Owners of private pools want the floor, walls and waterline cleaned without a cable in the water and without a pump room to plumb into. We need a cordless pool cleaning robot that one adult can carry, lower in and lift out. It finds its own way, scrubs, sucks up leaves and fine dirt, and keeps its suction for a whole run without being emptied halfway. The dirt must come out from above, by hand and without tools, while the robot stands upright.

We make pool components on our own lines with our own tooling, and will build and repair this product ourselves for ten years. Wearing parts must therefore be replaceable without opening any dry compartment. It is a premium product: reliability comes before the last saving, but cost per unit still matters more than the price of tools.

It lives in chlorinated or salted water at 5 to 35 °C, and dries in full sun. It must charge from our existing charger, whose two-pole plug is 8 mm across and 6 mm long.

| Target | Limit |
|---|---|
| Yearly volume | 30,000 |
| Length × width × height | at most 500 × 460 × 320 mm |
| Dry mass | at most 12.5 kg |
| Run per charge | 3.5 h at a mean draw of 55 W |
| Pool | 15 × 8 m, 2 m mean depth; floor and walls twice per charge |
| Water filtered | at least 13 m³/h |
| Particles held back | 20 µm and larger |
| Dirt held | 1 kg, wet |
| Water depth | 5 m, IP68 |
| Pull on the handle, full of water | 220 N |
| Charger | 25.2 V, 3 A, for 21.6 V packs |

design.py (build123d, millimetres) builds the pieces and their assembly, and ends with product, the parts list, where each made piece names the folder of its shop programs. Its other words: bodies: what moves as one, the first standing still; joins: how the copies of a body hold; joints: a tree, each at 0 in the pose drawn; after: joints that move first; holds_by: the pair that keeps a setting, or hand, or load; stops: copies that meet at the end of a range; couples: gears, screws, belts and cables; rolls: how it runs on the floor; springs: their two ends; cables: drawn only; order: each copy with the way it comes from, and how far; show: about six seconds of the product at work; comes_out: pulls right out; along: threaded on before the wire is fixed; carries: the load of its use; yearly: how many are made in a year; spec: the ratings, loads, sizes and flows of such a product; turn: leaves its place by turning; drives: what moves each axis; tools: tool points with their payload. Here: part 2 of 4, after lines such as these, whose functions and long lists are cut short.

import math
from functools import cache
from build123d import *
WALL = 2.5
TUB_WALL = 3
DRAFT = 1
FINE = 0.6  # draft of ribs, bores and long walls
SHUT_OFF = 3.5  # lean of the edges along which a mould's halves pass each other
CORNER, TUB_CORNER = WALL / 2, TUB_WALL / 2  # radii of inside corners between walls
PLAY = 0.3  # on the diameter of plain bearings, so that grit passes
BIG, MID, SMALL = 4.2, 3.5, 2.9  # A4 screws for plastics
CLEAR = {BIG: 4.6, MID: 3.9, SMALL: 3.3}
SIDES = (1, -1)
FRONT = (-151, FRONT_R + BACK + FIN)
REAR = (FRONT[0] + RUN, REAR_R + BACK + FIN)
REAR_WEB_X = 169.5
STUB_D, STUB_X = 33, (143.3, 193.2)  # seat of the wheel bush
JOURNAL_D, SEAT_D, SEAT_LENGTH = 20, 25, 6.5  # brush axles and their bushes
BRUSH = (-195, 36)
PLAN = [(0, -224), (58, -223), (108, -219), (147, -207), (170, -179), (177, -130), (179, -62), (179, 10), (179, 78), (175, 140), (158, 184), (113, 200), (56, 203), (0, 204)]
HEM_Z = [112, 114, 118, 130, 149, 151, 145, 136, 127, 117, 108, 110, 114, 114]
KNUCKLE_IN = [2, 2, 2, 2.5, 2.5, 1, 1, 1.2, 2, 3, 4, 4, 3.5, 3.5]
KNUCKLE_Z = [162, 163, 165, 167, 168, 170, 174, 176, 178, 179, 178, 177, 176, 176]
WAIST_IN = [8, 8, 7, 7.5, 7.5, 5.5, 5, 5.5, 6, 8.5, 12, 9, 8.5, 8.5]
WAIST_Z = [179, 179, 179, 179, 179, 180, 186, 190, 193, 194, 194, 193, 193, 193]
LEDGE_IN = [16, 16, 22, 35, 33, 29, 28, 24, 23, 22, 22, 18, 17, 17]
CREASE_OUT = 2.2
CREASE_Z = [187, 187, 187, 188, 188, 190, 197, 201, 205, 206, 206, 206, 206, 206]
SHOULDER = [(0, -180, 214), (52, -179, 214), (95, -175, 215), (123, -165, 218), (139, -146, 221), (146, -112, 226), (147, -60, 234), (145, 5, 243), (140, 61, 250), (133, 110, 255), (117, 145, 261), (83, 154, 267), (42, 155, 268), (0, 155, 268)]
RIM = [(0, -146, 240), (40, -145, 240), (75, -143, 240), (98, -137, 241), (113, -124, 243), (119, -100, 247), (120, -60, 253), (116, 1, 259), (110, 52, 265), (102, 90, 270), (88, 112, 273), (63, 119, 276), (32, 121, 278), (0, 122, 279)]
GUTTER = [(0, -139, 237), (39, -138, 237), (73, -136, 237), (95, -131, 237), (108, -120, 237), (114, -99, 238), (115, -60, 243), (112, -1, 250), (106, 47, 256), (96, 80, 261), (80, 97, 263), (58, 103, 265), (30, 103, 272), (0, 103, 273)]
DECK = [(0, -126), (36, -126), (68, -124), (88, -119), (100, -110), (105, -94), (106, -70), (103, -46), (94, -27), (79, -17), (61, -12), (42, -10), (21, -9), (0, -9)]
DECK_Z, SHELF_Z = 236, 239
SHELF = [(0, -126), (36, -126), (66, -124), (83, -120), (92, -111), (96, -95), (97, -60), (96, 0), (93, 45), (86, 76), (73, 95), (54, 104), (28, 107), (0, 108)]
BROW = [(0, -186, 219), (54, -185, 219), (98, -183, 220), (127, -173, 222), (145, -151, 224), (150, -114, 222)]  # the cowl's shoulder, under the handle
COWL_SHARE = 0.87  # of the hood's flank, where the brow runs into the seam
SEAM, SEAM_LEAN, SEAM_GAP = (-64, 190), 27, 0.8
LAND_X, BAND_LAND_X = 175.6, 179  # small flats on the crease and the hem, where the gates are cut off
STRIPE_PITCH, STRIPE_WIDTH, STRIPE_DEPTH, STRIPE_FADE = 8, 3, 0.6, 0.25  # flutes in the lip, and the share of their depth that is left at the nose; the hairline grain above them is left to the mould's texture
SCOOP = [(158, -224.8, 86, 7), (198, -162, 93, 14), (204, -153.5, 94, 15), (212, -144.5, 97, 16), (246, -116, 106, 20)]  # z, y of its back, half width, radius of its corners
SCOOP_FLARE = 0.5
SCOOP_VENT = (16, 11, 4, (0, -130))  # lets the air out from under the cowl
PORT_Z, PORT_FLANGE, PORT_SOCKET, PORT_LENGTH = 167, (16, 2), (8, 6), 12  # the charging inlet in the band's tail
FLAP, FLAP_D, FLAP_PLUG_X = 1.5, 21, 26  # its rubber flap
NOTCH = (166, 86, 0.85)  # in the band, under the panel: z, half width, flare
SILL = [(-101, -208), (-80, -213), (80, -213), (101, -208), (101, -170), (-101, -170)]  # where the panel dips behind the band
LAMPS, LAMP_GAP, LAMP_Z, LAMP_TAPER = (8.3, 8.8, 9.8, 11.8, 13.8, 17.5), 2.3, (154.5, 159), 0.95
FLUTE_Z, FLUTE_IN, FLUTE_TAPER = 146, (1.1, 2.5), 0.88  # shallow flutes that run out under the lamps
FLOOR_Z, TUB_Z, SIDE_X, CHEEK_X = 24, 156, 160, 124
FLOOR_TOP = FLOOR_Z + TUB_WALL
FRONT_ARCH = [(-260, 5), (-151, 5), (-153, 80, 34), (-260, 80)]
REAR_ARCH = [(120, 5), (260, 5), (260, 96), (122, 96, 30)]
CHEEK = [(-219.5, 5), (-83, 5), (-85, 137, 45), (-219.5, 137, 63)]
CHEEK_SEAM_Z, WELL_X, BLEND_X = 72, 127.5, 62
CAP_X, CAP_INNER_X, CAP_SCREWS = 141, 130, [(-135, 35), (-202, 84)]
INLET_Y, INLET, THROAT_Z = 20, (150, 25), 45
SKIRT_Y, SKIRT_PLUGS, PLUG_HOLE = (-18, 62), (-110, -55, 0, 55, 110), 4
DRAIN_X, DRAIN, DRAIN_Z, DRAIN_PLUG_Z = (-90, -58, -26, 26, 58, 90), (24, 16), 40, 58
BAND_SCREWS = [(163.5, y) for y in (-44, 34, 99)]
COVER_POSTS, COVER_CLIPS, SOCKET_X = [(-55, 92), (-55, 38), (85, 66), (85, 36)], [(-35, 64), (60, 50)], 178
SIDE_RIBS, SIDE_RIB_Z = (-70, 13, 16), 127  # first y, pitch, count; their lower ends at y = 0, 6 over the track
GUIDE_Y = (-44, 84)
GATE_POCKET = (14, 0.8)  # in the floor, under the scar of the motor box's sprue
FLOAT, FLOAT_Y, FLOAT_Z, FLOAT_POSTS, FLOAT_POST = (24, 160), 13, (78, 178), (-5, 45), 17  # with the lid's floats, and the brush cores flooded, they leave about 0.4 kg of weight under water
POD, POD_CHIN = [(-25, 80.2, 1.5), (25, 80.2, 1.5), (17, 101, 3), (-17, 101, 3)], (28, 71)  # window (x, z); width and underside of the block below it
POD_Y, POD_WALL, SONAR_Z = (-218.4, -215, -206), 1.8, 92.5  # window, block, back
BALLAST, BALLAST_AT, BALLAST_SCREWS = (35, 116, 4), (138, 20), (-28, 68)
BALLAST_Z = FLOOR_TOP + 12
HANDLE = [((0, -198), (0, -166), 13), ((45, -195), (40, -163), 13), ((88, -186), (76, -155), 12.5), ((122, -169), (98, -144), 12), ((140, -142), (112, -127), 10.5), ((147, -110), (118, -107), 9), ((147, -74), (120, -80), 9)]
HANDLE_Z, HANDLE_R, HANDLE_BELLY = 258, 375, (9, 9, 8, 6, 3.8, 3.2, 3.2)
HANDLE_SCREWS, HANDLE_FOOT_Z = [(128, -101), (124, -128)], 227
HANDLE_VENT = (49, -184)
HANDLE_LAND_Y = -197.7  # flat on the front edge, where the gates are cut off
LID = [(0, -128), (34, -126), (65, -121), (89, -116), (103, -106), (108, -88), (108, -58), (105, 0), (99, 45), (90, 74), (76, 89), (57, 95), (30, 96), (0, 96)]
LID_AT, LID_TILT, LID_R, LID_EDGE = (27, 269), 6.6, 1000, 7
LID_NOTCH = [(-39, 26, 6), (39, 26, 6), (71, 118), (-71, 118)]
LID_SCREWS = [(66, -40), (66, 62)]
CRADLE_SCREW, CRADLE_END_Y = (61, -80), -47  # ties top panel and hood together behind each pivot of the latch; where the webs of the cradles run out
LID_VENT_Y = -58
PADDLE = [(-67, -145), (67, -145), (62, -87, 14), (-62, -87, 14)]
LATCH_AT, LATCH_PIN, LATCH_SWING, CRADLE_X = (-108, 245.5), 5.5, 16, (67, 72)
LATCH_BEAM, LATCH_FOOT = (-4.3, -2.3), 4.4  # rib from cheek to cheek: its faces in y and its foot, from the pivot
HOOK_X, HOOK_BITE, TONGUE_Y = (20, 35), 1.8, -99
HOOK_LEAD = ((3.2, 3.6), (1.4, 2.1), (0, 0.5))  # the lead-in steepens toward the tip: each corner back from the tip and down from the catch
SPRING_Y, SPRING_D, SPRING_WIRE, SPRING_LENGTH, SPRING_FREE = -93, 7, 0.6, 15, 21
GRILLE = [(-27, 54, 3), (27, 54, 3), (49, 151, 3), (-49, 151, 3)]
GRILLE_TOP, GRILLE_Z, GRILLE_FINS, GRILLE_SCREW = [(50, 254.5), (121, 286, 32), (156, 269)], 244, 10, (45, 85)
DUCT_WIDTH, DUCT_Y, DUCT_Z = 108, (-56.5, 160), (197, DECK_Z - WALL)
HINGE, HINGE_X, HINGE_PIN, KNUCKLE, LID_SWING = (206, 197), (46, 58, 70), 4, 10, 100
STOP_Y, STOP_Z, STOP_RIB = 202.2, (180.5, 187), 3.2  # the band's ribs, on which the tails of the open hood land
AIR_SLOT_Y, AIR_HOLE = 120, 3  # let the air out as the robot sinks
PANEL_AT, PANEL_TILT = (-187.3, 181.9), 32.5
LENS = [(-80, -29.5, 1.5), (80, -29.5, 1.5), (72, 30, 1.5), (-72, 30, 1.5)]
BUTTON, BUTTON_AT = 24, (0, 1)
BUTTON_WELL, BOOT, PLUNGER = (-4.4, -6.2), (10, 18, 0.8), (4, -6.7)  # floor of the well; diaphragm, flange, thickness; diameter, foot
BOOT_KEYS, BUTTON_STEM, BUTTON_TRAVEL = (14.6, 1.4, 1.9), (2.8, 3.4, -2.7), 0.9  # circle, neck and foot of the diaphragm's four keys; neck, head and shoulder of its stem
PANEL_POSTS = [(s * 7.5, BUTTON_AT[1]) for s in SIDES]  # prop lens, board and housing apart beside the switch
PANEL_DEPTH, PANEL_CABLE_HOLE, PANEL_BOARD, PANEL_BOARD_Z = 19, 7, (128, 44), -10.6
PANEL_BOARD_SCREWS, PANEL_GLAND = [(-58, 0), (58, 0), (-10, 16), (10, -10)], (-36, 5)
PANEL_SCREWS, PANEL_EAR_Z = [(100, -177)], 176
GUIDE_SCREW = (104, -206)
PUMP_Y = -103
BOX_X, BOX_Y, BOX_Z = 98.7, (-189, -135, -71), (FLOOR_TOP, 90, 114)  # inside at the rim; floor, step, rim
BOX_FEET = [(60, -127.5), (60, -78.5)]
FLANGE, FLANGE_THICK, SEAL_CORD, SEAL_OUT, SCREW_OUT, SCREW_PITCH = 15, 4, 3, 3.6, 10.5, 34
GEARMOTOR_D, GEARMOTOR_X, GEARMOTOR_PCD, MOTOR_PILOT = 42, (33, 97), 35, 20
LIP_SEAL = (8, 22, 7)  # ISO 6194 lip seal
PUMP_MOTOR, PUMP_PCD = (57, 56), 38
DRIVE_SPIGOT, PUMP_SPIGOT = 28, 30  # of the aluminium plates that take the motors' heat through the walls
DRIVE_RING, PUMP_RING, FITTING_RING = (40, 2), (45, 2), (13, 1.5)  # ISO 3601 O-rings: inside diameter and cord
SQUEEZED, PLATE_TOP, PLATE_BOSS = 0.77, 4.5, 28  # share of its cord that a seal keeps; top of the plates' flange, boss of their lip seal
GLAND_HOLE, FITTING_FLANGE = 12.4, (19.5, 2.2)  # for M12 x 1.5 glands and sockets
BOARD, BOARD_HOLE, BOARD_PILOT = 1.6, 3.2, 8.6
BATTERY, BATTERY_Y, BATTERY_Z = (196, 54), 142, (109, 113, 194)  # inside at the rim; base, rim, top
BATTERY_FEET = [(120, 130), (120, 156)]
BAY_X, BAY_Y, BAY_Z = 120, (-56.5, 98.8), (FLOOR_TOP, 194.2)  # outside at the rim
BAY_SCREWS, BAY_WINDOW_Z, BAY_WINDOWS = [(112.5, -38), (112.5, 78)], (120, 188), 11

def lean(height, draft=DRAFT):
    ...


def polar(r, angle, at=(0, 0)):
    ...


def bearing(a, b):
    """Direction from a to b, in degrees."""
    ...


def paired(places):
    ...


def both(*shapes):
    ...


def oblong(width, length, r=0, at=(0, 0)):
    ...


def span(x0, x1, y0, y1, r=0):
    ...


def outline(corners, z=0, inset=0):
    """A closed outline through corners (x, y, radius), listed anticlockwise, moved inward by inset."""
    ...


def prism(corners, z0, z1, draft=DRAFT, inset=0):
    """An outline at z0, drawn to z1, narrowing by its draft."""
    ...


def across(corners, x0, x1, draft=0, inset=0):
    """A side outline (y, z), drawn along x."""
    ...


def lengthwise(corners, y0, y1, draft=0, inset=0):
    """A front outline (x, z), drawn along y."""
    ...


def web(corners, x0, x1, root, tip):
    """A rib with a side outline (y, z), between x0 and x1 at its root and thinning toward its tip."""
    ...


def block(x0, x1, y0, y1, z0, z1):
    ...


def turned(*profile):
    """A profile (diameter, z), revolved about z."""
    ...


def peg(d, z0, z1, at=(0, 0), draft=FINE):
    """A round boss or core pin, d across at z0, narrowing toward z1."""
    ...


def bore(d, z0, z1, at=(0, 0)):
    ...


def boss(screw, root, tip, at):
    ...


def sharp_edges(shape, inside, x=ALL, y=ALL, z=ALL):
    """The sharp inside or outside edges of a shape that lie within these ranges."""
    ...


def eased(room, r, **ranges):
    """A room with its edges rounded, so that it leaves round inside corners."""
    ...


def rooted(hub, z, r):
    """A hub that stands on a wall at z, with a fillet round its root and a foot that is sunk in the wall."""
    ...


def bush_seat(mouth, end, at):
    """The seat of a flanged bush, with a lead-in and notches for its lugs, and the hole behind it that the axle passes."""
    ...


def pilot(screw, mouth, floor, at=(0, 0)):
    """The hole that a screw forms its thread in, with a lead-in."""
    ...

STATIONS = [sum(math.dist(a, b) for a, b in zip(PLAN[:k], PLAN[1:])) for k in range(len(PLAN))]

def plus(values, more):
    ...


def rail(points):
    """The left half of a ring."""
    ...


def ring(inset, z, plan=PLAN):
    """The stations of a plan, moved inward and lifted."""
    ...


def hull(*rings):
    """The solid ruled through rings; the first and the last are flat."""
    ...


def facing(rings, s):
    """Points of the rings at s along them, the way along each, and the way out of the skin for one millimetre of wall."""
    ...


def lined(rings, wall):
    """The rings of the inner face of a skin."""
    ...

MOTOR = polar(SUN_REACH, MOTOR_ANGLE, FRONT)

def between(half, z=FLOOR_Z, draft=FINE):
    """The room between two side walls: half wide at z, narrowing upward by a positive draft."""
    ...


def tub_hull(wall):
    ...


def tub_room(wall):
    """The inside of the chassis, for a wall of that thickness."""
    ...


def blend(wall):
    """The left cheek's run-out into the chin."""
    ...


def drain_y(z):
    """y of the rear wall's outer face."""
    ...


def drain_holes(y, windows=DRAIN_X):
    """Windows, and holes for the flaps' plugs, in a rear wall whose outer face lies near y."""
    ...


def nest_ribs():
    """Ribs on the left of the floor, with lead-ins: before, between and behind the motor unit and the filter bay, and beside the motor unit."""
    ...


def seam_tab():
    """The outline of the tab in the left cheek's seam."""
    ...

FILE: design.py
def make_chassis():
    arch_top, shelf = FRONT_ARCH[2][1], REAR_ARCH[2][1]
    flange = TUB_Z - TUB_WALL
    with BuildPart() as tub:
        # Outside: hull, brush arches, cheeks, rear arms, flat sides for the tracks
        add([tub_hull(0), *both(blend(0))])
        add([across(FRONT_ARCH, -200, 200) & between(CHEEK_X + 0.5), across(REAR_ARCH, -200, 200)], mode=Mode.SUBTRACT)
        cheek = across(CHEEK, CHEEK_X - 2, SIDE_X + 2, FINE) - between(CHEEK_X + 0.5)
        arm = across([(110, 20), (REAR[0] + 23, FLOOR_Z, 18), (REAR[0] + 15, 62, 10), (146, shelf + 2), (110, shelf + 2)], SIDE_X - 6, SIDE_X + 2) - between(SIDE_X - 3)
        add(both(cheek, arm))
        add([*both(lengthwise([(SIDE_X, -5), (220, -5), (220, flange + 0.7), (SIDE_X, flange, TUB_CORNER)], -300, 300)), (across(FRONT_ARCH, -200, 200) & block(-200, 200, -300, 0, 0, CHEEK_SEAM_Z)) - Plane.YZ * bore(STUB_D + 5, -WELL_X, WELL_X, FRONT)], mode=Mode.SUBTRACT)
        add([block(-300, 300, -300, 300, -5, FLOOR_Z), block(-300, 300, -300, 300, TUB_Z, 200), *both(seam_tab())], mode=Mode.SUBTRACT)
        # Inside, and the gear wells that open toward the wheels
        well = [(CHEEK[0][0], FLOOR_Z + 0.2), (CHEEK[1][0] - 0.3, FLOOR_Z + 0.2), *CHEEK[2:]]
        add([eased(tub_room(TUB_WALL), TUB_CORNER, z=(0, 113)), *both(eased(across(well, SIDE_X + 1, WELL_X, FINE, 2.9), TUB_CORNER, x=(WELL_X, WELL_X)))], mode=Mode.SUBTRACT)
        add(both((blend(2.2) - tub_hull(0.8)) & lengthwise([(91, arch_top - 1), (CHEEK_X - 0.2, arch_top - 1), (CHEEK_X - 0.6, 103), (110, 95), (100, 88.4), (91.2, arch_top + 0.5)], -230, -195)), mode=Mode.SUBTRACT)  # cores out the run-outs
        add(lengthwise([(-113, 146), (113, 146), (118, TUB_Z + 1), (-118, TUB_Z + 1)], -240, -190), mode=Mode.SUBTRACT)  # room for the light bar
        # On each side: stub axle, screw bosses, hubs of the drive pinion and the rear wheel, sockets of the side cover, ribs, pads for the band's screws
        gussets = [Pos(*FRONT) * Rot(0, 0, 90 * k) * prism(span(15, 22, -1.2, 1.2), WELL_X - 1, STUB_X[0] + (1.2 if k == 1 else 0), FINE) for k in range(4)]
        stub = rooted(peg(STUB_D + 2 * lean(STUB_X[0] - WELL_X + 1, FINE), WELL_X - 1, STUB_X[1], FRONT), WELL_X, TUB_CORNER) - eased(peg(27.5, STUB_X[1], WELL_X, FRONT), TUB_CORNER, z=(WELL_X, WELL_X))
        posts = [boss(BIG, WELL_X - 1, STUB_X[0], FRONT), *(boss(BIG, WELL_X - 1, CAP_X, at) for at in CAP_SCREWS), rooted(peg(SEAT_D + 6, WELL_X - 1, CAP_X + WALL, MOTOR), WELL_X, TUB_CORNER)]
        posts += [rooted(peg(d, SIDE_X - 1, end, at), SIDE_X, TUB_CORNER) for d, end, at in ((SEAT_D + 6, REAR_WEB_X - 2.5, REAR), *((13.6, SOCKET_X, at) for at in COVER_POSTS))]
        ribs = [prism(span(y - 1.3, y + 1.3, SIDE_RIB_Z - 0.18 * y, flange + 1), SIDE_X - 1, SIDE_X + 12, DRAFT) for y in (SIDE_RIBS[0] + k * SIDE_RIBS[1] for k in range(SIDE_RIBS[2])) if all(abs(y - s[1]) > 5.5 for s in BAND_SCREWS)]
        pads = [prism(span(y - 4.2, y + 4.2, TUB_Z - 16, flange + 1, 1), SIDE_X - 1, x + 4.2, DRAFT) for x, y in BAND_SCREWS]
        add(both(*(Plane.YZ * s for s in (stub, *gussets, *posts, *ribs, *pads))))
        holes = [pilot(BIG, STUB_X[0], WELL_X - 0.5, FRONT), *(pilot(BIG, CAP_X, WELL_X - 1, at) for at in CAP_SCREWS), bush_seat(CAP_X + WALL, CHEEK_X - 1, MOTOR), bush_seat(REAR_WEB_X - 2.5, SIDE_X - 6, REAR)]
        holes += [*(peg(8.9, SOCKET_X, SIDE_X, at) for at in COVER_POSTS), *(prism(span(y - 7, y + 7, z - 2.6, z + 1.35), SIDE_X - 5, SIDE_X + 1, 0) for y, z in COVER_CLIPS)]
        add(both(*(Plane.YZ * s for s in holes)), mode=Mode.SUBTRACT)
        # Floor: inlet throat, ribs that locate the motor unit and the filter bay and carry the floats, bosses of battery and ballast, ribs beside the brush supports
        throat = Pos(0, INLET_Y) * (prism(chimney_plan(), FLOOR_TOP - 1, THROAT_Z, DRAFT) + prism(chimney_plan(), FLOOR_TOP - 1, FLOOR_TOP, 0, -2 * TUB_CORNER))
        add(throat.solid().fillet(TUB_CORNER, sharp_edges(throat, True)))
        guide = [(BAY_X - 1.5, FLOOR_TOP - 1), (SIDE_X - 2, FLOOR_TOP - 1), (SIDE_X - 2, FLOAT_Z[0]), (BAY_X + 2, FLOAT_Z[0])]
        add(both(*(lengthwise(guide, y - 2, y + 2) & prism(span(100, 170, y - 1.3, y + 1.3), FLOOR_TOP - 2, FLOAT_Z[1], 0.55) for y in GUIDE_Y), *nest_ribs()))
        add([rooted(peg(FLOAT_POST, FLOOR_TOP, FLOAT_Z[0] + 30, at), FLOOR_TOP, TUB_CORNER) for at in paired([(BALLAST_AT[0], y) for y in FLOAT_POSTS])])
        add([peg(FLOAT_POST - 4.8, FLOOR_Z, FLOAT_Z[0] + 27.5, at) for at in paired([(BALLAST_AT[0], y) for y in FLOAT_POSTS])], mode=Mode.SUBTRACT)
        add([boss(BIG, shelf - 8, BATTERY_Z[0], at) - across(REAR_ARCH, -200, 200, inset=-1) for at in paired(BATTERY_FEET)])
        add([boss(BIG, FLOOR_TOP - 1, BALLAST_Z, at) for at in paired([(BALLAST_AT[0], y) for y in BALLAST_SCREWS])])
        add(both(prism(span(1.7, 4.2, -188, -174), arch_top + 1, arch_top - 7, FINE) & across(FRONT_ARCH, -9, 9, inset=-1), prism(span(1.7, 4.2, 154, 170), shelf + 1, shelf - 6, FINE)))
        add(prism(oblong(INLET[0] + 0.6, INLET[1] + 0.6, 3.5, (0, INLET_Y)), FLOOR_Z - 1, THROAT_Z + 1, DRAFT), mode=Mode.SUBTRACT)
        add([*(pilot(BIG, BATTERY_Z[0], floor, at) for foot, floor in zip(BATTERY_FEET, (shelf - 5.5, shelf + 1.5)) for at in paired([foot])), *(pilot(BIG, BALLAST_Z, FLOOR_TOP - 1, at) for at in paired([(BALLAST_AT[0], y) for y in BALLAST_SCREWS]))], mode=Mode.SUBTRACT)
        # Holes for screws and plugs, drain windows, the sensor pod's opening
        add([pilot(BIG, TUB_Z, TUB_Z - 14.2, at) for at in paired(BAND_SCREWS)], mode=Mode.SUBTRACT)
        screws = [(paired(BOX_FEET + BAY_SCREWS), FLOOR_Z), ([(0, BRUSH[0])], arch_top), ([(0, REAR[0])], shelf)]
        add([bore(CLEAR[BIG], z - 1, z + TUB_WALL + 1, at) for places, z in screws for at in places], mode=Mode.SUBTRACT)
        add([bore(PLUG_HOLE, FLOOR_Z - 1, FLOOR_TOP + 1, (x, y)) for x in SKIRT_PLUGS for y in SKIRT_Y], mode=Mode.SUBTRACT)
        add(peg(GATE_POCKET[0], FLOOR_TOP, FLOOR_TOP - GATE_POCKET[1], (0, PUMP_Y), 45), mode=Mode.SUBTRACT)
        add([*drain_holes(drain_y(DRAIN_Z)), lengthwise([(-26.9, 77), (26.9, 77), *POD[2:]], -230, POD_Y[2] + 0.3, inset=-0.3)], mode=Mode.SUBTRACT)
    return tub.part


def plug(at, wall=TUB_WALL):
    """A rubber mushroom that is pulled through a wall."""
    top = wall + 0.05
    return Pos(*at) * turned((0, -1), (PLUG_HOLE - 0.1, -1), (PLUG_HOLE - 0.1, top), (PLUG_HOLE + 1.4, top), (PLUG_HOLE + 1.4, top + 0.6), (2, top + 3), (0, top + 3))


def make_skirt():
    """Rubber strip beside the inlet, slit so that it rides over the floor."""
    length, blade = 2 * SKIRT_PLUGS[-1] + 24, FLOOR_Z - 6
    with BuildPart() as skirt:
        with BuildSketch(Plane.YZ):
            Polygon((-6, 0), (-6, -2), (5.8, -2), (6.4, -blade), (7.6, -blade), (8, 0), align=None)
        extrude(amount=length / 2, both=True)
        add([block(x - 0.7, x + 0.7, 0, 10, -blade, -6) for x in (length * (k / 10 - 0.5) for k in range(1, 10))], mode=Mode.SUBTRACT)
        add([plug((x, 0)) for x in SKIRT_PLUGS])
    return skirt.part


def make_drain_flap():
    """Lies over the drain windows, where suction holds it shut; lifted out of the pool, the water pushes it open."""
    with BuildPart() as flap:
        with BuildSketch():
            with Locations((0, -12)):
                RectangleRounded(DRAIN_X[-1] - DRAIN_X[-3] + DRAIN[0] + 8, 36, 3)
        extrude(amount=-1.6)
        add([plug((x - DRAIN_X[-2], 0)) for x in DRAIN_X[-3:]])
    return flap.part


def make_ballast():
    with BuildPart() as plate:
        with BuildSketch():
            RectangleRounded(*BALLAST[:2], 4)
            with Locations(*((0, y - BALLAST_AT[1]) for y in BALLAST_SCREWS)):
                Circle(2.5, mode=Mode.SUBTRACT)
            with Locations(*((0, y - BALLAST_AT[1]) for y in FLOAT_POSTS)):
                Circle(FLOAT_POST / 2 + 0.5, mode=Mode.SUBTRACT)
        extrude(amount=BALLAST[2])
    return plate.part


def make_float():
    """Closed-cell foam. It stands on two ribs of the chassis, located by two posts, and two ribs of the filter bay keep it down. A blade passes beside it to the side cover's clips."""
    hole = FLOAT_POST - 2 * lean(FLOAT_Z[0] - FLOOR_TOP, FINE) + PLAY
    height = FLOAT_Z[1] - FLOAT_Z[0]
    with BuildPart() as foam:
        with BuildSketch():
            RectangleRounded(*FLOAT, 6)
        extrude(amount=height, taper=FINE)
        fillet(foam.edges().group_by(Axis.Z)[-1], 3)
        add([peg(hole, 0, 34, (0, y - FLOAT_Y)) for y in FLOAT_POSTS], mode=Mode.SUBTRACT)
    return foam.part


def make_sensor_pod():
    """Dark window over the brush support, for the sonar transducer; its forked foot shares the support's screw. z points ahead."""
    foot, (window, chin, back) = FRONT_ARCH[2][1] + TUB_WALL, (-y for y in POD_Y)
    lower = span(-POD_CHIN[0] / 2, POD_CHIN[0] / 2, POD_CHIN[1], foot + 5, 2.5)
    fork = [(-2.8, -BRUSH[0] - 12), (2.8, -BRUSH[0] - 12), (2.2, 2.3 - BRUSH[0], 2), (-2.2, 2.3 - BRUSH[0], 2)]
    with BuildPart() as pod:
        add([prism(POD, back, window, DRAFT), prism(lower, back, chin, DRAFT)])
        for shape, end in ((POD, window - POD_WALL), (lower, chin - POD_WALL)):
            add(eased(prism([(x, z, 3.2) for x, z, _ in shape], back, end, DRAFT, POD_WALL), POD_WALL / 2, z=(end, end)), mode=Mode.SUBTRACT)
        add(prism(span(-7, 7, foot - 0.15, foot + WALL + 0.2), window - 1, -BRUSH[0] - 6, 0.52))
        add(lengthwise(fork, foot - 1, foot + 4), mode=Mode.SUBTRACT)
    return pod.part


# ---- Waist band
def notch(wall):
    """The dip in the band's top edge, under the panel."""
    z, half, flare = NOTCH
    reach = half + 0.5 * wall + 30 * flare
    return lengthwise([(-half - 0.5 * wall, z - wall, 6 + wall), (half + 0.5 * wall, z - wall, 6 + wall), (reach + wall, z + 30), (-reach - wall, z + 30)], -250, -180)


def lamp_windows():
    """Outlines (x, z) of the light bar's eleven windows, which fan out upward."""
    edges, x = [(-LAMPS[0] / 2, LAMPS[0] / 2)], LAMPS[0] / 2
    for width in LAMPS[1:]:
        edges += [(x + LAMP_GAP, x + LAMP_GAP + width), (-x - LAMP_GAP - width, -x - LAMP_GAP)]
        x += LAMP_GAP + width
    return [[(x0 * LAMP_TAPER, LAMP_Z[0]), (x1 * LAMP_TAPER, LAMP_Z[0]), (x1, LAMP_Z[1]), (x0, LAMP_Z[1])] for x0, x1 in sorted(edges)]


def waist_z(y):
    """Height of the band's ledge along its side."""
    side = [(p[1], z) for p, z in zip(PLAN[3:11], WAIST_Z[3:11])]
    return next((z0 + (z1 - z0) * (y - y0) / (y1 - y0) for (y0, z0), (y1, z1) in zip(side, side[1:]) if y < y1), side[-1][1])


def band_room(wall):
    """The room under the band's ledge."""
    return hull(ring(wall - 0.2, 90), ring(wall, HEM_Z), ring(plus(KNUCKLE_IN, wall), plus(KNUCKLE_Z, -0.2 * wall)), ring(plus(WAIST_IN, 0.7 * wall), plus(WAIST_Z, -wall)), ring(plus(LEDGE_IN, 3), plus(WAIST_Z, -wall)), ring(plus(LEDGE_IN, 7), 215))


COWL_SCREWS = [(129, -184), (157, -92)]


def cowl_foot(at):
    return round(waist_z(at[1]) + 1.2, 1)


def knuckle_side(inset):
    """All that lies outboard of the drafted inner face of the band's left hinge bracket."""
    return prism(span(HINGE_X[1] + 0.3 - lean(HINGE[1] - 100, 0.55) + inset, 260, 150, 260), 100, 215, 0.55)


def gate_lands(x):
    return both(block(x, 190, -150, 150, 100, 220))


def port_place():
    """The outer face of the band's tail, where it carries the charging inlet."""
    foot, top = (PLAN[-1][1], HEM_Z[-1]), (PLAN[-1][1] - KNUCKLE_IN[-1], KNUCKLE_Z[-1])
    tilt = bearing(foot, top) - 90
    return Pos(0, foot[0] - lean(PORT_Z - foot[1], tilt), PORT_Z) * Rot(tilt - 90, 0, 0)


def port_holes(more=0):
    """Level holes through the tail, for the inlet and for the plug of its flap."""
    _, y, z = (port_place() * Pos(0, 0, -WALL / 2)).position
    return [Plane.XZ * peg(d + more, -y - 3, 3 - y, (x, z)) for d, x in ((GLAND_HOLE + 0.1, 0), (PLUG_HOLE + 0.2, FLAP_PLUG_X))]


def make_charge_flap():
    """Its spigot grips in the charging inlet, and its strap hangs on a plug in the band; the contacts are dead until the charger feeds them."""
    (flange, high), (socket, _) = PORT_FLANGE, PORT_SOCKET
    with BuildPart() as flap:
        with BuildSketch(Plane.XZ):
            Polygon((0, high - 3), (socket / 2 - 0.6, high - 3), (socket / 2 + 0.1, high - 2), (socket / 2 + 0.1, high), (flange / 2 + 0.2, high), (flange / 2 + 0.3, 0), (FLAP_D / 2, 0), (FLAP_D / 2 - 0.6, high + FLAP), (0, high + FLAP), align=None)
        revolve(axis=Axis.Z)
        add([prism(span(flange / 2 + 1, FLAP_PLUG_X + 5, -4, 4, 1), 0.1, FLAP + 0.1, 0), prism(span(-FLAP_D / 2 - 6, -flange / 2, -4, 4, 1), high, high + FLAP, 0)])  # strap, and tab for a fingernail
        add(plug((FLAP_PLUG_X, 0), WALL + 0.3).mirror(Plane.XY))
    return flap.part


def make_band():
    inner, middle, outer = HINGE_X
    with BuildPart() as band:
        add(hull(ring(6, 95), ring(6, HEM_Z), ring(0, HEM_Z), ring(KNUCKLE_IN, KNUCKLE_Z), ring(WAIST_IN, WAIST_Z), ring(plus(LEDGE_IN, 1.5), WAIST_Z), ring(plus(LEDGE_IN, 2), 210)))
        add([notch(0), eased(band_room(WALL), CORNER, z=(WAIST_Z[0] - WALL - 1, 200)) - notch(WALL), *gate_lands(BAND_LAND_X)], mode=Mode.SUBTRACT)
        add([hull(ring(LEDGE_IN, 150), ring(plus(LEDGE_IN, -0.6), 220)), prism(SILL, 150, 200, 0)], mode=Mode.SUBTRACT)
        # Wells for the screws into the chassis, which the open lid lays bare; bosses for the light guide, seats for the cowl
        add([peg(13.4, waist_z(y) - 1.2, TUB_Z, (x, y)) for x, y in paired(BAND_SCREWS)] + [boss(SMALL, WAIST_Z[2] - 1.2, LAMP_Z[1], at) for at in paired([GUIDE_SCREW])])
        add([bore(11, cowl_foot(at) - 4.3, cowl_foot(at), at) for at in paired(COWL_SCREWS)])
        add([peg(9.4, waist_z(y) + 2, TUB_Z + WALL, (x, y)) for x, y in paired(BAND_SCREWS)] + [pilot(SMALL, LAMP_Z[1], WAIST_Z[2] - 2.2, at) for at in paired([GUIDE_SCREW])], mode=Mode.SUBTRACT)
        add([bore(CLEAR[BIG], TUB_Z, 190, at) for at in paired(COWL_SCREWS + BAND_SCREWS)], mode=Mode.SUBTRACT)
        # Windows of the light bar, and the flutes under them
        flutes = [lengthwise([(a * FLUTE_TAPER, FLUTE_Z + 0.5), (b * FLUTE_TAPER, FLUTE_Z + 0.5), (b, z), (a, z)], -215, -230) for (a, z), (b, _), *_ in lamp_windows()]
        add(Compound(flutes) - hull(ring(FLUTE_IN[0], FLUTE_Z), ring(FLUTE_IN[1], LAMP_Z[0] + 0.5)), mode=Mode.SUBTRACT)
        add([*(lengthwise(window, -215, -230) for window in lamp_windows()), *port_holes()], mode=Mode.SUBTRACT)
        # Hinge knuckles, and the ribs that stop the open lid
        add(both(web([(201.8, 117), (STOP_Y + lean(STOP_Z[1] - 117, 0.55), 117), (STOP_Y, STOP_Z[1]), (194.2, 190.8), (198.4, 176)], inner + 0.1, inner + STOP_RIB + 1.4, 116, 192)))
        bracket = across([(201.5, 120), (202.2, 120), (HINGE[0] + 3.5, HINGE[1] - 1), (HINGE[0] - 1, HINGE[1] + 2), (HINGE[0] - 4.8, HINGE[1] + 1), (195.6, 192), (194, 191), (197.8, 176)], middle - 1, middle + 3.6, FINE)
        add(both((bracket + Plane.YZ * peg(KNUCKLE, middle - 1, outer, HINGE)) & knuckle_side(0)))
        add(both(Plane.YZ * peg(HINGE_PIN + 0.35, outer, middle - 1, HINGE)), mode=Mode.SUBTRACT)
    return band.part


# ---- Cowl and hood: one smooth skin, parted at a leaning seam
def crease():
    return ring(plus(WAIST_IN, -CREASE_OUT), CREASE_Z)


def hood_rings():
    return [crease(), SHOULDER, RIM, GUTTER, ring(0, DECK_Z, DECK)]


def cowl_rings():
    flank = [a + (Vector(b) - a) * COWL_SHARE for a, b in zip(crease(), SHOULDER)]
    return [crease(), BROW + flank[len(BROW):], ring(0, SHELF_Z, SHELF)]


def lip():
    return ring(WAIST_IN, plus(WAIST_Z, SEAM_GAP))


def shell(rings):
    return hull(ring(plus(WAIST_IN, 4), 150), ring(plus(WAIST_IN, 4), plus(WAIST_Z, SEAM_GAP)), lip(), *rings)


def shell_room(rings, wall):
    """The room in the cowl or the hood: the flank's inner face runs on until it meets that of the lip."""
    inner, lip_in = lined(rings, wall), plus(WAIST_IN, 4.1 * wall / WALL - CREASE_OUT)
    foot = [p + Vector(0, 0, (a - b).dot(b - p) / (a - b).Z) for p, a, b in zip(ring(lip_in, 0), rings[0], inner[0])]
    return hull(ring(plus(lip_in, -1), 140), foot, *inner[1:-1], ring(0, rings[-1][0].Z - wall, inner[-1]))


def seam_y(z):
    return SEAM[0] - lean(1, SEAM_LEAN) * (z - SEAM[1])


def ahead_of_seam(gap):
    return across([(-300, 120), (seam_y(120) + gap, 120), (seam_y(300) + gap, 300), (-300, 300)], -250, 250)


def stripes(start, end):
    """The shallow flutes in the lip. They stop under the crease, and fade round the front corners."""
    rails, flutes = [rail(lip()), rail(crease())], []
    count = round((end - start) / STRIPE_PITCH)
    for s in (start + (end - start) * k / count for k in range(count + 1)):
        (low, high), ways, out = facing(rails, s)
        depth = STRIPE_DEPTH * min(max((s - STATIONS[4]) / (STATIONS[5] - STATIONS[4]), STRIPE_FADE), 1)
        ends = zip((low + (high - low) * t for t in (-0.05, 0.9)), ways, out, (1, 0.7))
        flutes.append(Solid.make_loft([Wire.make_polygon([p - n * depth * f, *(p + (n * depth + t * side * STRIPE_WIDTH) * f for side in SIDES)]) for p, t, n, f in ends], ruled=True))
    return both(*flutes)


def scoop(wall):
    """The recess in the cowl whose floor is the control panel."""
    share, reach = wall / WALL, 75
    rows = [(z - 2.1 * share, y + 1.4 * share, half + 1.5 * share, r + wall) for z, y, half, r in SCOOP]
    return Solid.make_loft([outline([(-half - SCOOP_FLARE * reach, y - reach), (half + SCOOP_FLARE * reach, y - reach), (half, y, r), (-half, y, r)], z) for z, y, half, r in rows], ruled=True)


def panel_place():
    return Pos(0, *PANEL_AT) * Rot(PANEL_TILT, 0, 0)


def lens_window(top):
    (x0, y0, _), (x1, y1, _) = LENS[1:3]
    return panel_place() * prism([(-x0 - (x0 - x1) * 10 / (y1 - y0), y0 - 10), (x0 + (x0 - x1) * 10 / (y1 - y0), y0 - 10), *LENS[2:]], -6, top, 0, -0.3)


def hook_slot():
    return span(HOOK_X[0] - 1, HOOK_X[1] + 1, LATCH_AT[0] - 10, LATCH_AT[0] - 1)


def make_cowl():
    rings = cowl_rings()
    with BuildPart() as cowl:
        add((shell(rings) & ahead_of_seam(-SEAM_GAP / 2)) - scoop(0))
        add(shell_room(rings, WALL) - scoop(WALL), mode=Mode.SUBTRACT)
        add(block(-150, 150, -250, -150, 130, WAIST_Z[0] + SEAM_GAP - 0.1) - prism(SILL, 190, 120, FINE, 0.3), mode=Mode.SUBTRACT)
        # Bosses for the band and the panel, seats for the handle, and a rib that carries its pull past the latch's slots
        within = shell_room(rings, WALL / 2) - scoop(WALL / 2)
        add(prism(oblong(220, 2.2, 0, (0, LATCH_AT[0] - 11.2)), SHELF_Z, SHELF_Z - 8, DRAFT) & within)
        add(both(*(boss(BIG, 225, cowl_foot(at), at) & within for at in COWL_SCREWS), *(boss(MID, 215, PANEL_EAR_Z, at) & within for at in PANEL_SCREWS)))
        add(both(*(peg(15, HANDLE_FOOT_Z + 8, HANDLE_FOOT_Z - 3, at, DRAFT) & (within + block(at[0] - 9, at[0] + 9, at[1] - 9, at[1] + 9, 215, HANDLE_FOOT_Z - 0.3)) for at in HANDLE_SCREWS)))
        add([s for at in paired(HANDLE_SCREWS) for s in (peg(10.2, 245, HANDLE_FOOT_Z - 0.6, at), peg(8.8, 215, HANDLE_FOOT_Z - 3, at), bore(CLEAR[BIG], 215, 245, at))], mode=Mode.SUBTRACT)
        add(both(*(pilot(BIG, cowl_foot(at), 225, at) & within for at in COWL_SCREWS), *(pilot(MID, PANEL_EAR_Z, 215, at) & within for at in PANEL_SCREWS)), mode=Mode.SUBTRACT)
        # Opening of the lens, air vent, slots of the latch, room for the hood's tongue
        add([lens_window(2), prism(oblong(*SCOOP_VENT), 215, 245, -FINE), *gate_lands(LAND_X)], mode=Mode.SUBTRACT)
        add([*both(prism(hook_slot(), 230, 245, 0)), block(-77, 77, TONGUE_Y - 3, -60, 230, 245), *both(prism(span(CRADLE_X[0] - 2, CRADLE_X[1] + 1, LATCH_AT[0] - 9.7, -60, 2), 230, 245, 0))], mode=Mode.SUBTRACT)
        add(stripes(STATIONS[2] + 10, STATIONS[5] + 56), mode=Mode.SUBTRACT)
    return cowl.part


def duct_plan(inset=0):
    half = DUCT_WIDTH / 2 - inset
    return [(-half, DUCT_Y[0] - 40), (half, DUCT_Y[0] - 40), (half, DUCT_Y[1] - inset, 10 - inset), (-half, DUCT_Y[1] - inset, 10 - inset)]

def make_hood():
    """The rear shell. It swings up with the top panel, the grille, the duct and the bay's cover."""
    rings, under = hood_rings(), DECK_Z - WALL
    inner, middle, _ = HINGE_X
    with BuildPart() as hood:
        add(shell(rings) - (ahead_of_seam(SEAM_GAP / 2) - block(-75, 75, TONGUE_Y, 0, under - 1, DECK_Z + 1)))
        add(shell_room(rings, WALL), mode=Mode.SUBTRACT)
        add(gate_lands(LAND_X), mode=Mode.SUBTRACT)
        # Walls of the outlet chamber with their air slots, wells for the top panel's rear bosses, bosses of the grille
        within = shell_room(rings, WALL / 2)
        chamber = (prism(duct_plan(0.3), under, 285, -FINE) - prism(duct_plan(1.9), under, 285, FINE)) & block(-60, 60, 2, 170, under, 285)
        chamber -= prism(oblong(140, 3, 0, (0, AIR_SLOT_Y)), under, 285, FINE)
        add([chamber & within, *both(peg(16, 275, under, LID_SCREWS[1]) & within, boss(SMALL, 275, GRILLE_Z + WALL, GRILLE_SCREW) & within)])
        add([*(peg(11.4, 275, DECK_Z, at) for at in paired(LID_SCREWS[1:])), *(bore(CLEAR[BIG], 230, 240, at) for at in paired([*LID_SCREWS, CRADLE_SCREW]))], mode=Mode.SUBTRACT)
        add([prism(GRILLE, 240, 290, 0, -0.3), *(pilot(SMALL, GRILLE_Z + WALL, GRILLE_Z + 14, at) for at in paired([GRILLE_SCREW]))], mode=Mode.SUBTRACT)
        # Cradles of the latch, and the seat of its spring
        (y, z), r = LATCH_AT, LATCH_PIN / 2 + 0.15
        cradle = web([(y - r - 3.6, under), (CRADLE_END_Y, under), (CRADLE_END_Y - 0.1, DECK_Z + 1), (y + r + 3, z + 1.5), (y + r + 0.1, z + 1.5), (y + r, z - r, r - 0.1), (y - r, z - r, r - 0.1), (y - r - 0.1, z + 1.5), (y - r - 3.3, z + 1.5)], CRADLE_X[0], CRADLE_X[0] + 3.6, under, z + 2)
        add([*both(cradle), peg(SPRING_D - 2 * SPRING_WIRE - 1.6, DECK_Z, DECK_Z + 4, (0, SPRING_Y))])
        # Hinge knuckles, with the tails that stop the open lid and the gussets that carry their load into the chamber
        root, tip = (polar(math.dist(HINGE, p), bearing(HINGE, p) + LID_SWING, HINGE) for p in ((STOP_Y + lean(STOP_Z[1] - z, 0.55), z) for z in (STOP_Z[1] + 5, STOP_Z[0])))
        add(both(web([(DUCT_Y[1] - 1.6, under + 0.5), (DUCT_Y[1] + 2, under + 0.5), (174, 211), (194.5, HINGE[1]), (194.5, 262), (DUCT_Y[1] - 1.6, 262)], inner - 0.6, inner + 2, 262, HINGE[1] - 1) & within))
        arm = across([(193.8, 195), (HINGE[0] - 3, HINGE[1] - 3), root, tip, (tip[0], tip[1] + 4, 2.5), (184.6, 221.6), (193.8, 208.5)], inner, inner + 4.4, FINE)
        add(both(arm, Plane.YZ * peg(KNUCKLE, inner, middle, HINGE)))
        add(both(Plane.YZ * bore(HINGE_PIN - 0.08, inner - 1, middle + 1, HINGE)), mode=Mode.SUBTRACT)
        add(stripes(STATIONS[6] + 6, STATIONS[11] + 12), mode=Mode.SUBTRACT)
    return hood.part


# ---- Top panel, latch, grille, duct
def lid_z(x, y):
    return LID_AT[1] + lean(1, LID_TILT) * (y - LID_AT[0]) - x * x / (2 * LID_R)


def crown(drop):
    """All that lies under the lid's crowned face, lowered by drop."""
    arch = Wire([Edge.make_three_point_arc(*((x, -170, lid_z(x, -170) - drop) for x in (-140, 0, 140))), *Wire.make_polygon([(x, -170, z) for x, z in ((140, lid_z(140, -170) - drop), (140, 150), (-140, 150), (-140, lid_z(140, -170) - drop))], close=False).edges()])
    return Solid.extrude(Face(arch), (0, 300, lean(300, LID_TILT)))


def lid_body(wall):
    """The lid's outline with its bevelled edge."""
    level = lambda inset, drop: [Vector(p.X, p.Y, lid_z(p.X, p.Y) - drop) for p in ring(inset, 0, LID)]
    return hull(ring(wall - 4.6, 220, LID), level(wall - 4, 4.6 + 0.4 * wall), level(wall + 0.9, 0.4 * wall - 1), ring(wall + 1.4, 290, LID)) & crown(wall)


def under_lid(lift=0):
    """All that lies under the top panel's lower edge, which dips round the notch."""
    return crown(LID_EDGE - lift) - across([(20, 290), (20, 247.5 + lift), (86, 266.8 + lift), (86, 290)], -66, 66)


def make_top_panel():
    screws = paired([*LID_SCREWS, CRADLE_SCREW])
    with BuildPart() as panel:
        add(lid_body(0) - prism(LID_NOTCH, 290, 230, DRAFT, -0.4))
        add([eased(lid_body(WALL) - prism(LID_NOTCH, 290, 230, DRAFT, -0.4 - WALL), CORNER, x=(-80, 80), y=(20, 94), z=(262, 280)), under_lid()], mode=Mode.SUBTRACT)
        add([boss(BIG, lid_z(*at) - 1.3, DECK_Z, at) for at in screws])
        add([pilot(BIG, DECK_Z, lid_z(*at) - 2.4, at) for at in screws], mode=Mode.SUBTRACT)
        add([prism(PADDLE, 230, 270, 0, -1), *both(block(107.5, 120, LID_VENT_Y - 2.5, LID_VENT_Y + 2.5, 230, 270))], mode=Mode.SUBTRACT)
    return panel.part


def make_latch():
    """Lifting its front edge swings the hook out from under the cowl. A beam carries the hooks' load to the pivots."""
    y, z = LATCH_AT
    tip, catch = y - 1 + HOOK_BITE, SHELF_Z - WALL - 0.2
    lead = [(tip - back, catch - down) for back, down in HOOK_LEAD]
    with BuildPart() as latch:
        add(lid_body(0) & prism(PADDLE, 230, 270, 0) & hull(ring(0.5, 230, LID), ring(1.2, 270, LID)))
        add(crown(WALL), mode=Mode.SUBTRACT)
        within = crown(WALL / 2)
        cheek = prism([(60.6, y - 5), (64.25, y - 5), (63.4, y + 5), (60.6, y + 5)], 254, z - LATCH_FOOT, FINE)
        beam = prism(span(-62, 62, y + LATCH_BEAM[0], y + LATCH_BEAM[1]), 254, z - LATCH_FOOT, FINE)
        hook = web([(y - 5, 258), (y - 4.6, catch - 3), *lead, (tip, catch), (y - 1.4, catch), (y - 1.4, 258)], *HOOK_X, 259, 230)
        heel = (DECK_Z - z + 22 * math.sin(math.radians(LATCH_SWING))) / math.cos(math.radians(LATCH_SWING))
        rib = web([(y - 3.2, 260), (y - 3, z), (y + 22, z + heel), (y + 25, z + 3), (y + 25.2, 260)], 12, 14.2, 261, 238)
        add(both(rib & (crown(WALL + 0.05) + (within & prism(PADDLE, 230, 270, 0)))))  # its tail stops on the top panel, its heel on the hood
        add([s & within for s in (*both(cheek, hook), beam, peg(SPRING_D + 3.4, 260, DECK_Z + SPRING_LENGTH - 2, (0, SPRING_Y)))])
        add(both(Plane.YZ * peg(LATCH_PIN + 0.15, 62, CRADLE_X[1], LATCH_AT)))
        add(peg(SPRING_D + 0.9, DECK_Z, DECK_Z + SPRING_LENGTH, (0, SPRING_Y)), mode=Mode.SUBTRACT)
    return latch.part


def make_latch_spring():
    with BuildPart() as spring:
        with BuildSketch():
            Circle(SPRING_D / 2)
            Circle(SPRING_D / 2 - SPRING_WIRE, mode=Mode.SUBTRACT)
        extrude(amount=SPRING_LENGTH)
    return spring.part


def make_grille():
    (_, y0, _), (near, _, _), (far, y1, _), _ = GRILLE
    with BuildPart() as grille:
        add(prism(GRILLE, GRILLE_Z, 290, FINE) - prism(GRILLE, GRILLE_Z, 290, -FINE, 2.7))
        add(across([(45, 251.6), (121, 279, 10), (160, 266), (160, 295), (45, 295)], -60, 60) & block(-60, 60, 0, 200, 0, 300) & (block(-60, 60, 0, y0 + 3.2, 0, 300) + block(-60, 60, y1 - 3.2, 200, 0, 300)), mode=Mode.SUBTRACT)
        shares = [2 * (k + 1) / (GRILLE_FINS + 1) - 1 for k in range(GRILLE_FINS)]
        add([prism([(s * (near - 1.2) - 1.15, y0 + 0.8), (s * (near - 1.2) + 1.15, y0 + 0.8), (s * (far - 1.2) + 1.15, y1 - 0.8), (s * (far - 1.2) - 1.15, y1 - 0.8)], GRILLE_Z, 290, 0.55) for s in shares])
        fillet([e for e in sharp_edges(grille.part, True, x=(8 - far, far - 8), y=(y1 - 5, y1 - 2)) if e.length > 10], CORNER)
        add(across([*GRILLE_TOP, (GRILLE_TOP[-1][0], 295), (GRILLE_TOP[0][0], 295)], -60, 60), mode=Mode.SUBTRACT)
        x, y = GRILLE_SCREW
        add(both(prism([(33.5, y - 5), (x + 5, y - 5, 4), (x + 5, y + 5, 4), (33.5, y + 5)], GRILLE_Z, GRILLE_Z + WALL, 0) - prism(GRILLE, 240, 250, 0, 1) - bore(CLEAR[SMALL], 240, 250, (x, y))))
    return grille.part


def behind_mouth(gap):
    """All that lies behind the duct's leaning mouth."""
    y = lambda z: DUCT_Y[0] + gap + lean(1, SHUT_OFF) * (z - DUCT_Z[0])
    return across([(y(150), 150), (250, 150), (250, 290), (y(290), 290)], -150, 150)


def make_duct():
    """The channel under the hood that leads the pump's flow to the grille."""
    floor, top = DUCT_Z
    with BuildPart() as duct:
        add(prism(duct_plan(), top, floor, DRAFT) & behind_mouth(0))
        add([prism(span(s * (DUCT_WIDTH / 2 - 1), s * (x + 7), y - 8, y + 8, 0), top, top - WALL, 0) for x, y in LID_SCREWS for s in SIDES])
        add([eased(prism(duct_plan(2.2), top, floor + 2.2, DRAFT), CORNER, y=(DUCT_Y[0] - 50, DUCT_Y[1]), z=(floor, floor + 3)), *(bore(CLEAR[BIG], floor, top, at) for at in paired(LID_SCREWS))], mode=Mode.SUBTRACT)
    return duct.part


# ---- Handle
def handle_z(x):
    return HANDLE_Z - HANDLE_R + math.sqrt(HANDLE_R**2 - x * x)


def under_handle(drop=0):
    """All under the arched face on which the handle's shells meet."""
    return Plane.XZ * bore(2 * (HANDLE_R - drop), 0, 300, (0, HANDLE_Z - HANDLE_R))


def handle_body(side, wall):
    """The upper (1) or lower (-1) shell's loft, or the room in it."""
    shape = [(-0.02, -0.2), (0.005, 0.08), (0.08, 0.38), (0.3, 0.7), (0.58, 0.93), (0.8, 1), (0.93, 0.8), (0.99, 0.3), (1.02, -0.2)] if side > 0 else [(-0.03, -0.2), (0.015, 0.12), (0.12, 0.6), (0.3, 0.92), (0.5, 1), (0.7, 0.96), (0.88, 0.7), (0.985, 0.14), (1.03, -0.2)]
    rows = [(f, r, h if side > 0 else b) for (f, r, h), b in zip(HANDLE, HANDLE_BELLY)]
    wires = []
    for front, rear, height in [((-f[0], f[1]), (-r[0], r[1]), h) for f, r, h in rows[:0:-1]] + rows:
        a, b = (Vector(*p, handle_z(p[0])) for p in (front, rear))
        way = (b - a).normalized()
        a, b = a + way * (1.15 * wall), b - way * wall
        points = [a + (b - a) * u + Vector(0, 0, side * (v * (height - wall) if v > 0 else -2.5 - wall / 2)) for u, v in shape]
        wires.append(Wire([Edge.make_spline(points, parameters=[0, 1, 2.1, 4.2, 6.6, 8.6, 10.1, 11.6, 13]), Edge.make_line(points[-1], points[0])]))
    return Solid.make_loft(wires)


def make_handle():
    with BuildPart() as handle:
        add(handle_body(1, 0) & ahead_of_seam(-SEAM_GAP / 2))
        add([handle_body(1, 3.2) & ahead_of_seam(-3), under_handle()], mode=Mode.SUBTRACT)
        within = handle_body(1, 1.1) + under_handle(-0.5)
        add(both(*(boss(BIG, 255, HANDLE_FOOT_Z - 0.6, at) & within for at in HANDLE_SCREWS)))
        add([pilot(BIG, HANDLE_FOOT_Z - 0.6, HANDLE_FOOT_Z + depth, at) for side, depth in zip(HANDLE_SCREWS, (14.5, 17)) for at in paired([side])], mode=Mode.SUBTRACT)
        add([block(-90, 90, -210, HANDLE_LAND_Y, 240, 280), *(prism(oblong(2.6, 7, 0.6, at), 255, 280, 0) for at in paired([HANDLE_VENT]))], mode=Mode.SUBTRACT)
    return handle.part


def make_handle_belly():
    """Welded under the handle all round, it closes the section."""
    end = seam_y(handle_z(120)) - 2
    with BuildPart() as belly:
        add(handle_body(-1, 0) & under_handle() & block(-200, 200, HANDLE_LAND_Y, end, 200, 280))
        add(handle_body(-1, 2) & block(-200, 200, -250, end - 2.2, 200, 280), mode=Mode.SUBTRACT)
        add([bore(10.4, 215, 250, at) for at in paired(HANDLE_SCREWS)], mode=Mode.SUBTRACT)
    return belly.part


# ---- Control panel, built flat: z is square to its face
def housing_plan():
    return [(-76, -27, 5), (76, -27, 5), (69.5, 26.5, 5), (-69.5, 26.5, 5)]


def boot_keys(at=(0, 0)):
    """Tapered holes in the floor of the button's well, which the diaphragm fills as it is moulded on."""
    (pcd, neck, foot), (floor, under) = BOOT_KEYS, BUTTON_WELL
    return [Pos(*p) * turned((0, under), (foot, under), (neck, floor), (0, floor)) for p in bolt_circle(pcd, at)]


def button_stem(head_room=0):
    """The section (diameter, z) of the mushroom on the diaphragm, from its shoulder upward, or of its socket in the cap."""
    neck, head, shoulder = BUTTON_STEM
    return [(neck, shoulder), (neck, shoulder + 0.9), (head, shoulder + 1), (head, shoulder + 1.2), (neck - 0.4, shoulder + 1.9 + head_room), (0, shoulder + 1.9 + head_room)]


def make_lens():
    """Tinted window; the rib under it locates it in the housing, to which it is welded. The button stands in a flooded well, whose posts bear on the board."""
    floor, under = BUTTON_WELL
    well = oblong(BUTTON + 0.4, BUTTON + 0.4, 8.2, BUTTON_AT)
    with BuildPart() as lens:
        add([prism(LENS, -WALL, 0, DRAFT), prism(housing_plan(), -WALL, -WALL - 1.5, DRAFT, 2.15) - prism(housing_plan(), -WALL, -WALL - 1.5, 0, 3.5)])
        add([prism(well, -WALL, under, DRAFT, -1.6), *(peg(3, under, PANEL_BOARD_Z + BOARD, at) for at in PANEL_POSTS)])
        add([prism(well, 0, floor, DRAFT), bore(BOOT[0], under, floor, BUTTON_AT), *boot_keys(BUTTON_AT)], mode=Mode.SUBTRACT)
    return lens.part


def make_button():
    """The cap is buttoned on to the diaphragm's stem, and its skirt stops on the well's floor. Notches let the water behind it, so that depth doesn't press it."""
    foot, roof, shoulder = BUTTON_WELL[0] + BUTTON_TRAVEL, -0.5, BUTTON_STEM[2]
    with BuildPart() as button:
        with BuildSketch(Plane.XY.offset(foot)):
            RectangleRounded(BUTTON, BUTTON, 8)
        extrude(amount=1 - foot, taper=DRAFT)
        fillet(button.edges().group_by(Axis.Z)[-1], 0.9)
        add(prism(oblong(BUTTON - 3, BUTTON - 3, 6.5), foot, roof, 2) - peg(6, roof, shoulder), mode=Mode.SUBTRACT)
        add(turned((0, shoulder), *button_stem(0.5)), mode=Mode.SUBTRACT)
        with PolarLocations(0, 4):
            add(block(BUTTON / 2 - 3, BUTTON, -2, 2, foot, foot + 1), mode=Mode.SUBTRACT)
    return button.part


def make_button_seal():
    """Moulded on to the lens and keyed through it, it closes the well's floor. Its small diaphragm takes 1.9 N at 5 m of water, and its plunger stands 0.4 over a switch of 3 N."""
    (hole, flange, thick), (d, foot), floor, shoulder = BOOT, PLUNGER, BUTTON_WELL[0], BUTTON_STEM[2]
    top = floor + 1.2
    section = [(0, foot), (d - 0.2, foot), (d, top - thick), (hole, top - thick), (hole, floor), (flange, floor), (flange - 0.2, top), (d + 0.2, top), (d, shoulder), *button_stem()]
    with BuildPart() as seal:
        with BuildSketch(Plane.XZ):
            Polygon(*((size / 2, z) for size, z in section), align=None)
        revolve(axis=Axis.Z)
        add(boot_keys())
    return seal.part


def ear_level(drop):
    """All that lies under the housing's ears, which are level in the robot."""
    return panel_place().inverse() * block(-130, 130, -220, -140, 130, PANEL_EAR_Z - drop)


def ear_place():
    (x, y), = PANEL_SCREWS
    return (panel_place().inverse() * Pos(x, y, PANEL_EAR_Z - WALL / 2)).position


def over_ear(inset=0):
    """The tapered room in which the left ear and its pad lie."""
    x, y, _ = ear_place()
    return prism(span(60, x + 10, y - 7.1, y + 7.1), 0, -PANEL_DEPTH - 5, SHUT_OFF, inset)


def panel_ear():
    x, y, _ = ear_place()
    ear = prism(span(70.3, x + 6, y - 6, y + 6), 0, -PANEL_DEPTH, 0) - prism(oblong(CLEAR[MID], CLEAR[MID] + 1, 1.9, (x, y)), 0, -PANEL_DEPTH, 0)
    pad = prism(span(70, 74.2, y - 8, y + 8), -PANEL_DEPTH, -WALL, DRAFT) & over_ear()
    return ((ear & ear_level(0)) + pad) - ear_level(WALL)


def make_panel_housing():
    floor = 2 - PANEL_DEPTH
    with BuildPart() as housing:
        add([prism(housing_plan(), -WALL, -PANEL_DEPTH, DRAFT), *both(panel_ear())])
        add(eased(prism(housing_plan(), -WALL, floor, DRAFT, 2), 1, z=(floor, floor)), mode=Mode.SUBTRACT)
        add([boss(SMALL, floor, end, at) for at in PANEL_BOARD_SCREWS for end in (PANEL_BOARD_Z, -PANEL_DEPTH - 2)] + [peg(3.2, floor, PANEL_BOARD_Z, at) for at in PANEL_POSTS])
        add([*(pilot(SMALL, PANEL_BOARD_Z, PANEL_BOARD_Z - BOARD_PILOT, at) for at in PANEL_BOARD_SCREWS), bore(GLAND_HOLE, -PANEL_DEPTH, floor, PANEL_GLAND)], mode=Mode.SUBTRACT)
    return housing.part


def make_light_guide():
    """A clear comb that leads the light of the panel's front row of lamps through the band."""
    x, y = GUIDE_SCREW
    face = Face(Wire([Edge.make_three_point_arc((-80, -219.8), (0, -222.4), (80, -219.8)), *Wire.make_polygon([(80, -219.8), (80, -210), (-80, -210), (-80, -219.8)], close=False).edges()]))
    with BuildPart() as guide:
        with BuildSketch(Plane.XY.offset(LAMP_Z[0])):
            Polygon((-x - 5, y + 4.5), (-x - 5, y - 4.5), (-80, -215.6), (80, -215.6), (x + 5, y - 4.5), (x + 5, y + 4.5), (92, y + 4.5), (84, -209.5), (-84, -209.5), (-92, y + 4.5), align=None)
        extrude(amount=LAMP_Z[1] - LAMP_Z[0], taper=DRAFT)
        add([lengthwise(window, -214, -224, FINE, 0.1) & Solid.extrude(face, (0, 0, 200)) for window in lamp_windows()])
        add([peg(CLEAR[SMALL] + 0.1, *LAMP_Z, at) for at in paired([GUIDE_SCREW])], mode=Mode.SUBTRACT)
    return guide.part


def circuit_board(size, screws, more=()):
    with BuildPart() as board:
        with BuildSketch():
            Rectangle(*size)
            with Locations(*screws):
                Circle(BOARD_HOLE / 2, mode=Mode.SUBTRACT)
            for d, at in more:
                with Locations(at):
                    Circle(d / 2, mode=Mode.SUBTRACT)
        extrude(amount=BOARD)
    return board.part


def make_panel_board():
    return circuit_board(PANEL_BOARD, PANEL_BOARD_SCREWS, [(PANEL_CABLE_HOLE, PANEL_GLAND)])


# ---- Motor unit
def box_plan(front=BOX_Y[0]):
    return span(-BOX_X, BOX_X, front, BOX_Y[2], 8)


def screw_row(count, middle=0):
    """Places along a sealed flange, close enough to keep its cord squeezed."""
    return [middle + SCREW_PITCH * (k - (count - 1) / 2) for k in range(count)]


def box_screws():
    sides = [(x, y) for x in screw_row(6) for y in (BOX_Y[0] - SCREW_OUT, BOX_Y[2] + SCREW_OUT)]
    return sides + paired([(BOX_X + SCREW_OUT, y) for y in screw_row(4, (BOX_Y[0] + BOX_Y[2]) / 2)])


def bolt_circle(pcd, at=(0, 0)):
    return [polar(pcd / 2, 45 + 90 * k, at) for k in range(4)]


def seal_groove(plan, z):
    depth = SQUEEZED * SEAL_CORD
    return prism(plan, z, z - depth, 0, -SEAL_OUT - 1.9) - prism(plan, z, z - depth, 0, 1.9 - SEAL_OUT)


BOX_FACE_X = BOX_X + TUB_WALL + 0.3
DRIVE_PLATE = (DRIVE_SPIGOT, BOX_FACE_X - GEARMOTOR_X[1], DRIVE_RING, GEARMOTOR_PCD, 3.2)  # spigot, its length, O-ring, screw circle and holes
PUMP_PLATE = (PUMP_SPIGOT, TUB_WALL, PUMP_RING, PUMP_PCD, 4.3)


def seal_floor(reach):
    """Height of a heat plate's seal seat over the wall."""
    return 4.5 - reach


def plate_profile(spigot, reach, ring):
    """A heat plate's section (diameter, z), over the wall's outer face: from the seal seat's mouth round the outside to the motor's face, and back through the bore."""
    (_, seat, width), floor, step, flange = LIP_SEAL, seal_floor(reach), round(SQUEEZED * ring[1], 2), ring[0] + 4 * ring[1]
    top = floor + width
    wet = [(seat + 1, top), (PLATE_BOSS - 1, top), (PLATE_BOSS, top - 0.5), (PLATE_BOSS, PLATE_TOP), (flange - 1, PLATE_TOP), (flange, PLATE_TOP - 0.5)]
    dry = [(flange, step), (ring[0] + 0.2, step), (ring[0] + 0.2, 0), (spigot, 0), (spigot, 0.5 - reach), (spigot - 1, -reach), (MOTOR_PILOT + 0.8, -reach)]
    return wet, dry, [(MOTOR_PILOT + 0.2, 0.3 - reach), (MOTOR_PILOT + 0.2, floor), (seat, floor), (seat, top - 1)]


def heat_plate(spigot, reach, ring, pcd, hole):
    """Its spigot lies on the motor's face with heat paste, and its flange in the water: under 1 K/W. It centres the motor and holds the lip seal; a step sets the squeeze of its O-ring."""
    with BuildPart() as plate:
        with BuildSketch(Plane.XZ):
            Polygon(*((d / 2, z) for run in plate_profile(spigot, reach, ring) for d, z in run), align=None)
        revolve(axis=Axis.Z)
        add([bore(hole, 0, PLATE_TOP, at) for at in bolt_circle(pcd)], mode=Mode.SUBTRACT)
    return plate.part


def make_drive_plate():
    return heat_plate(*DRIVE_PLATE)


def make_pump_plate():
    return heat_plate(*PUMP_PLATE)


PAD_R = DRIVE_RING[0] / 2 + 3  # the face that a drive plate seals on
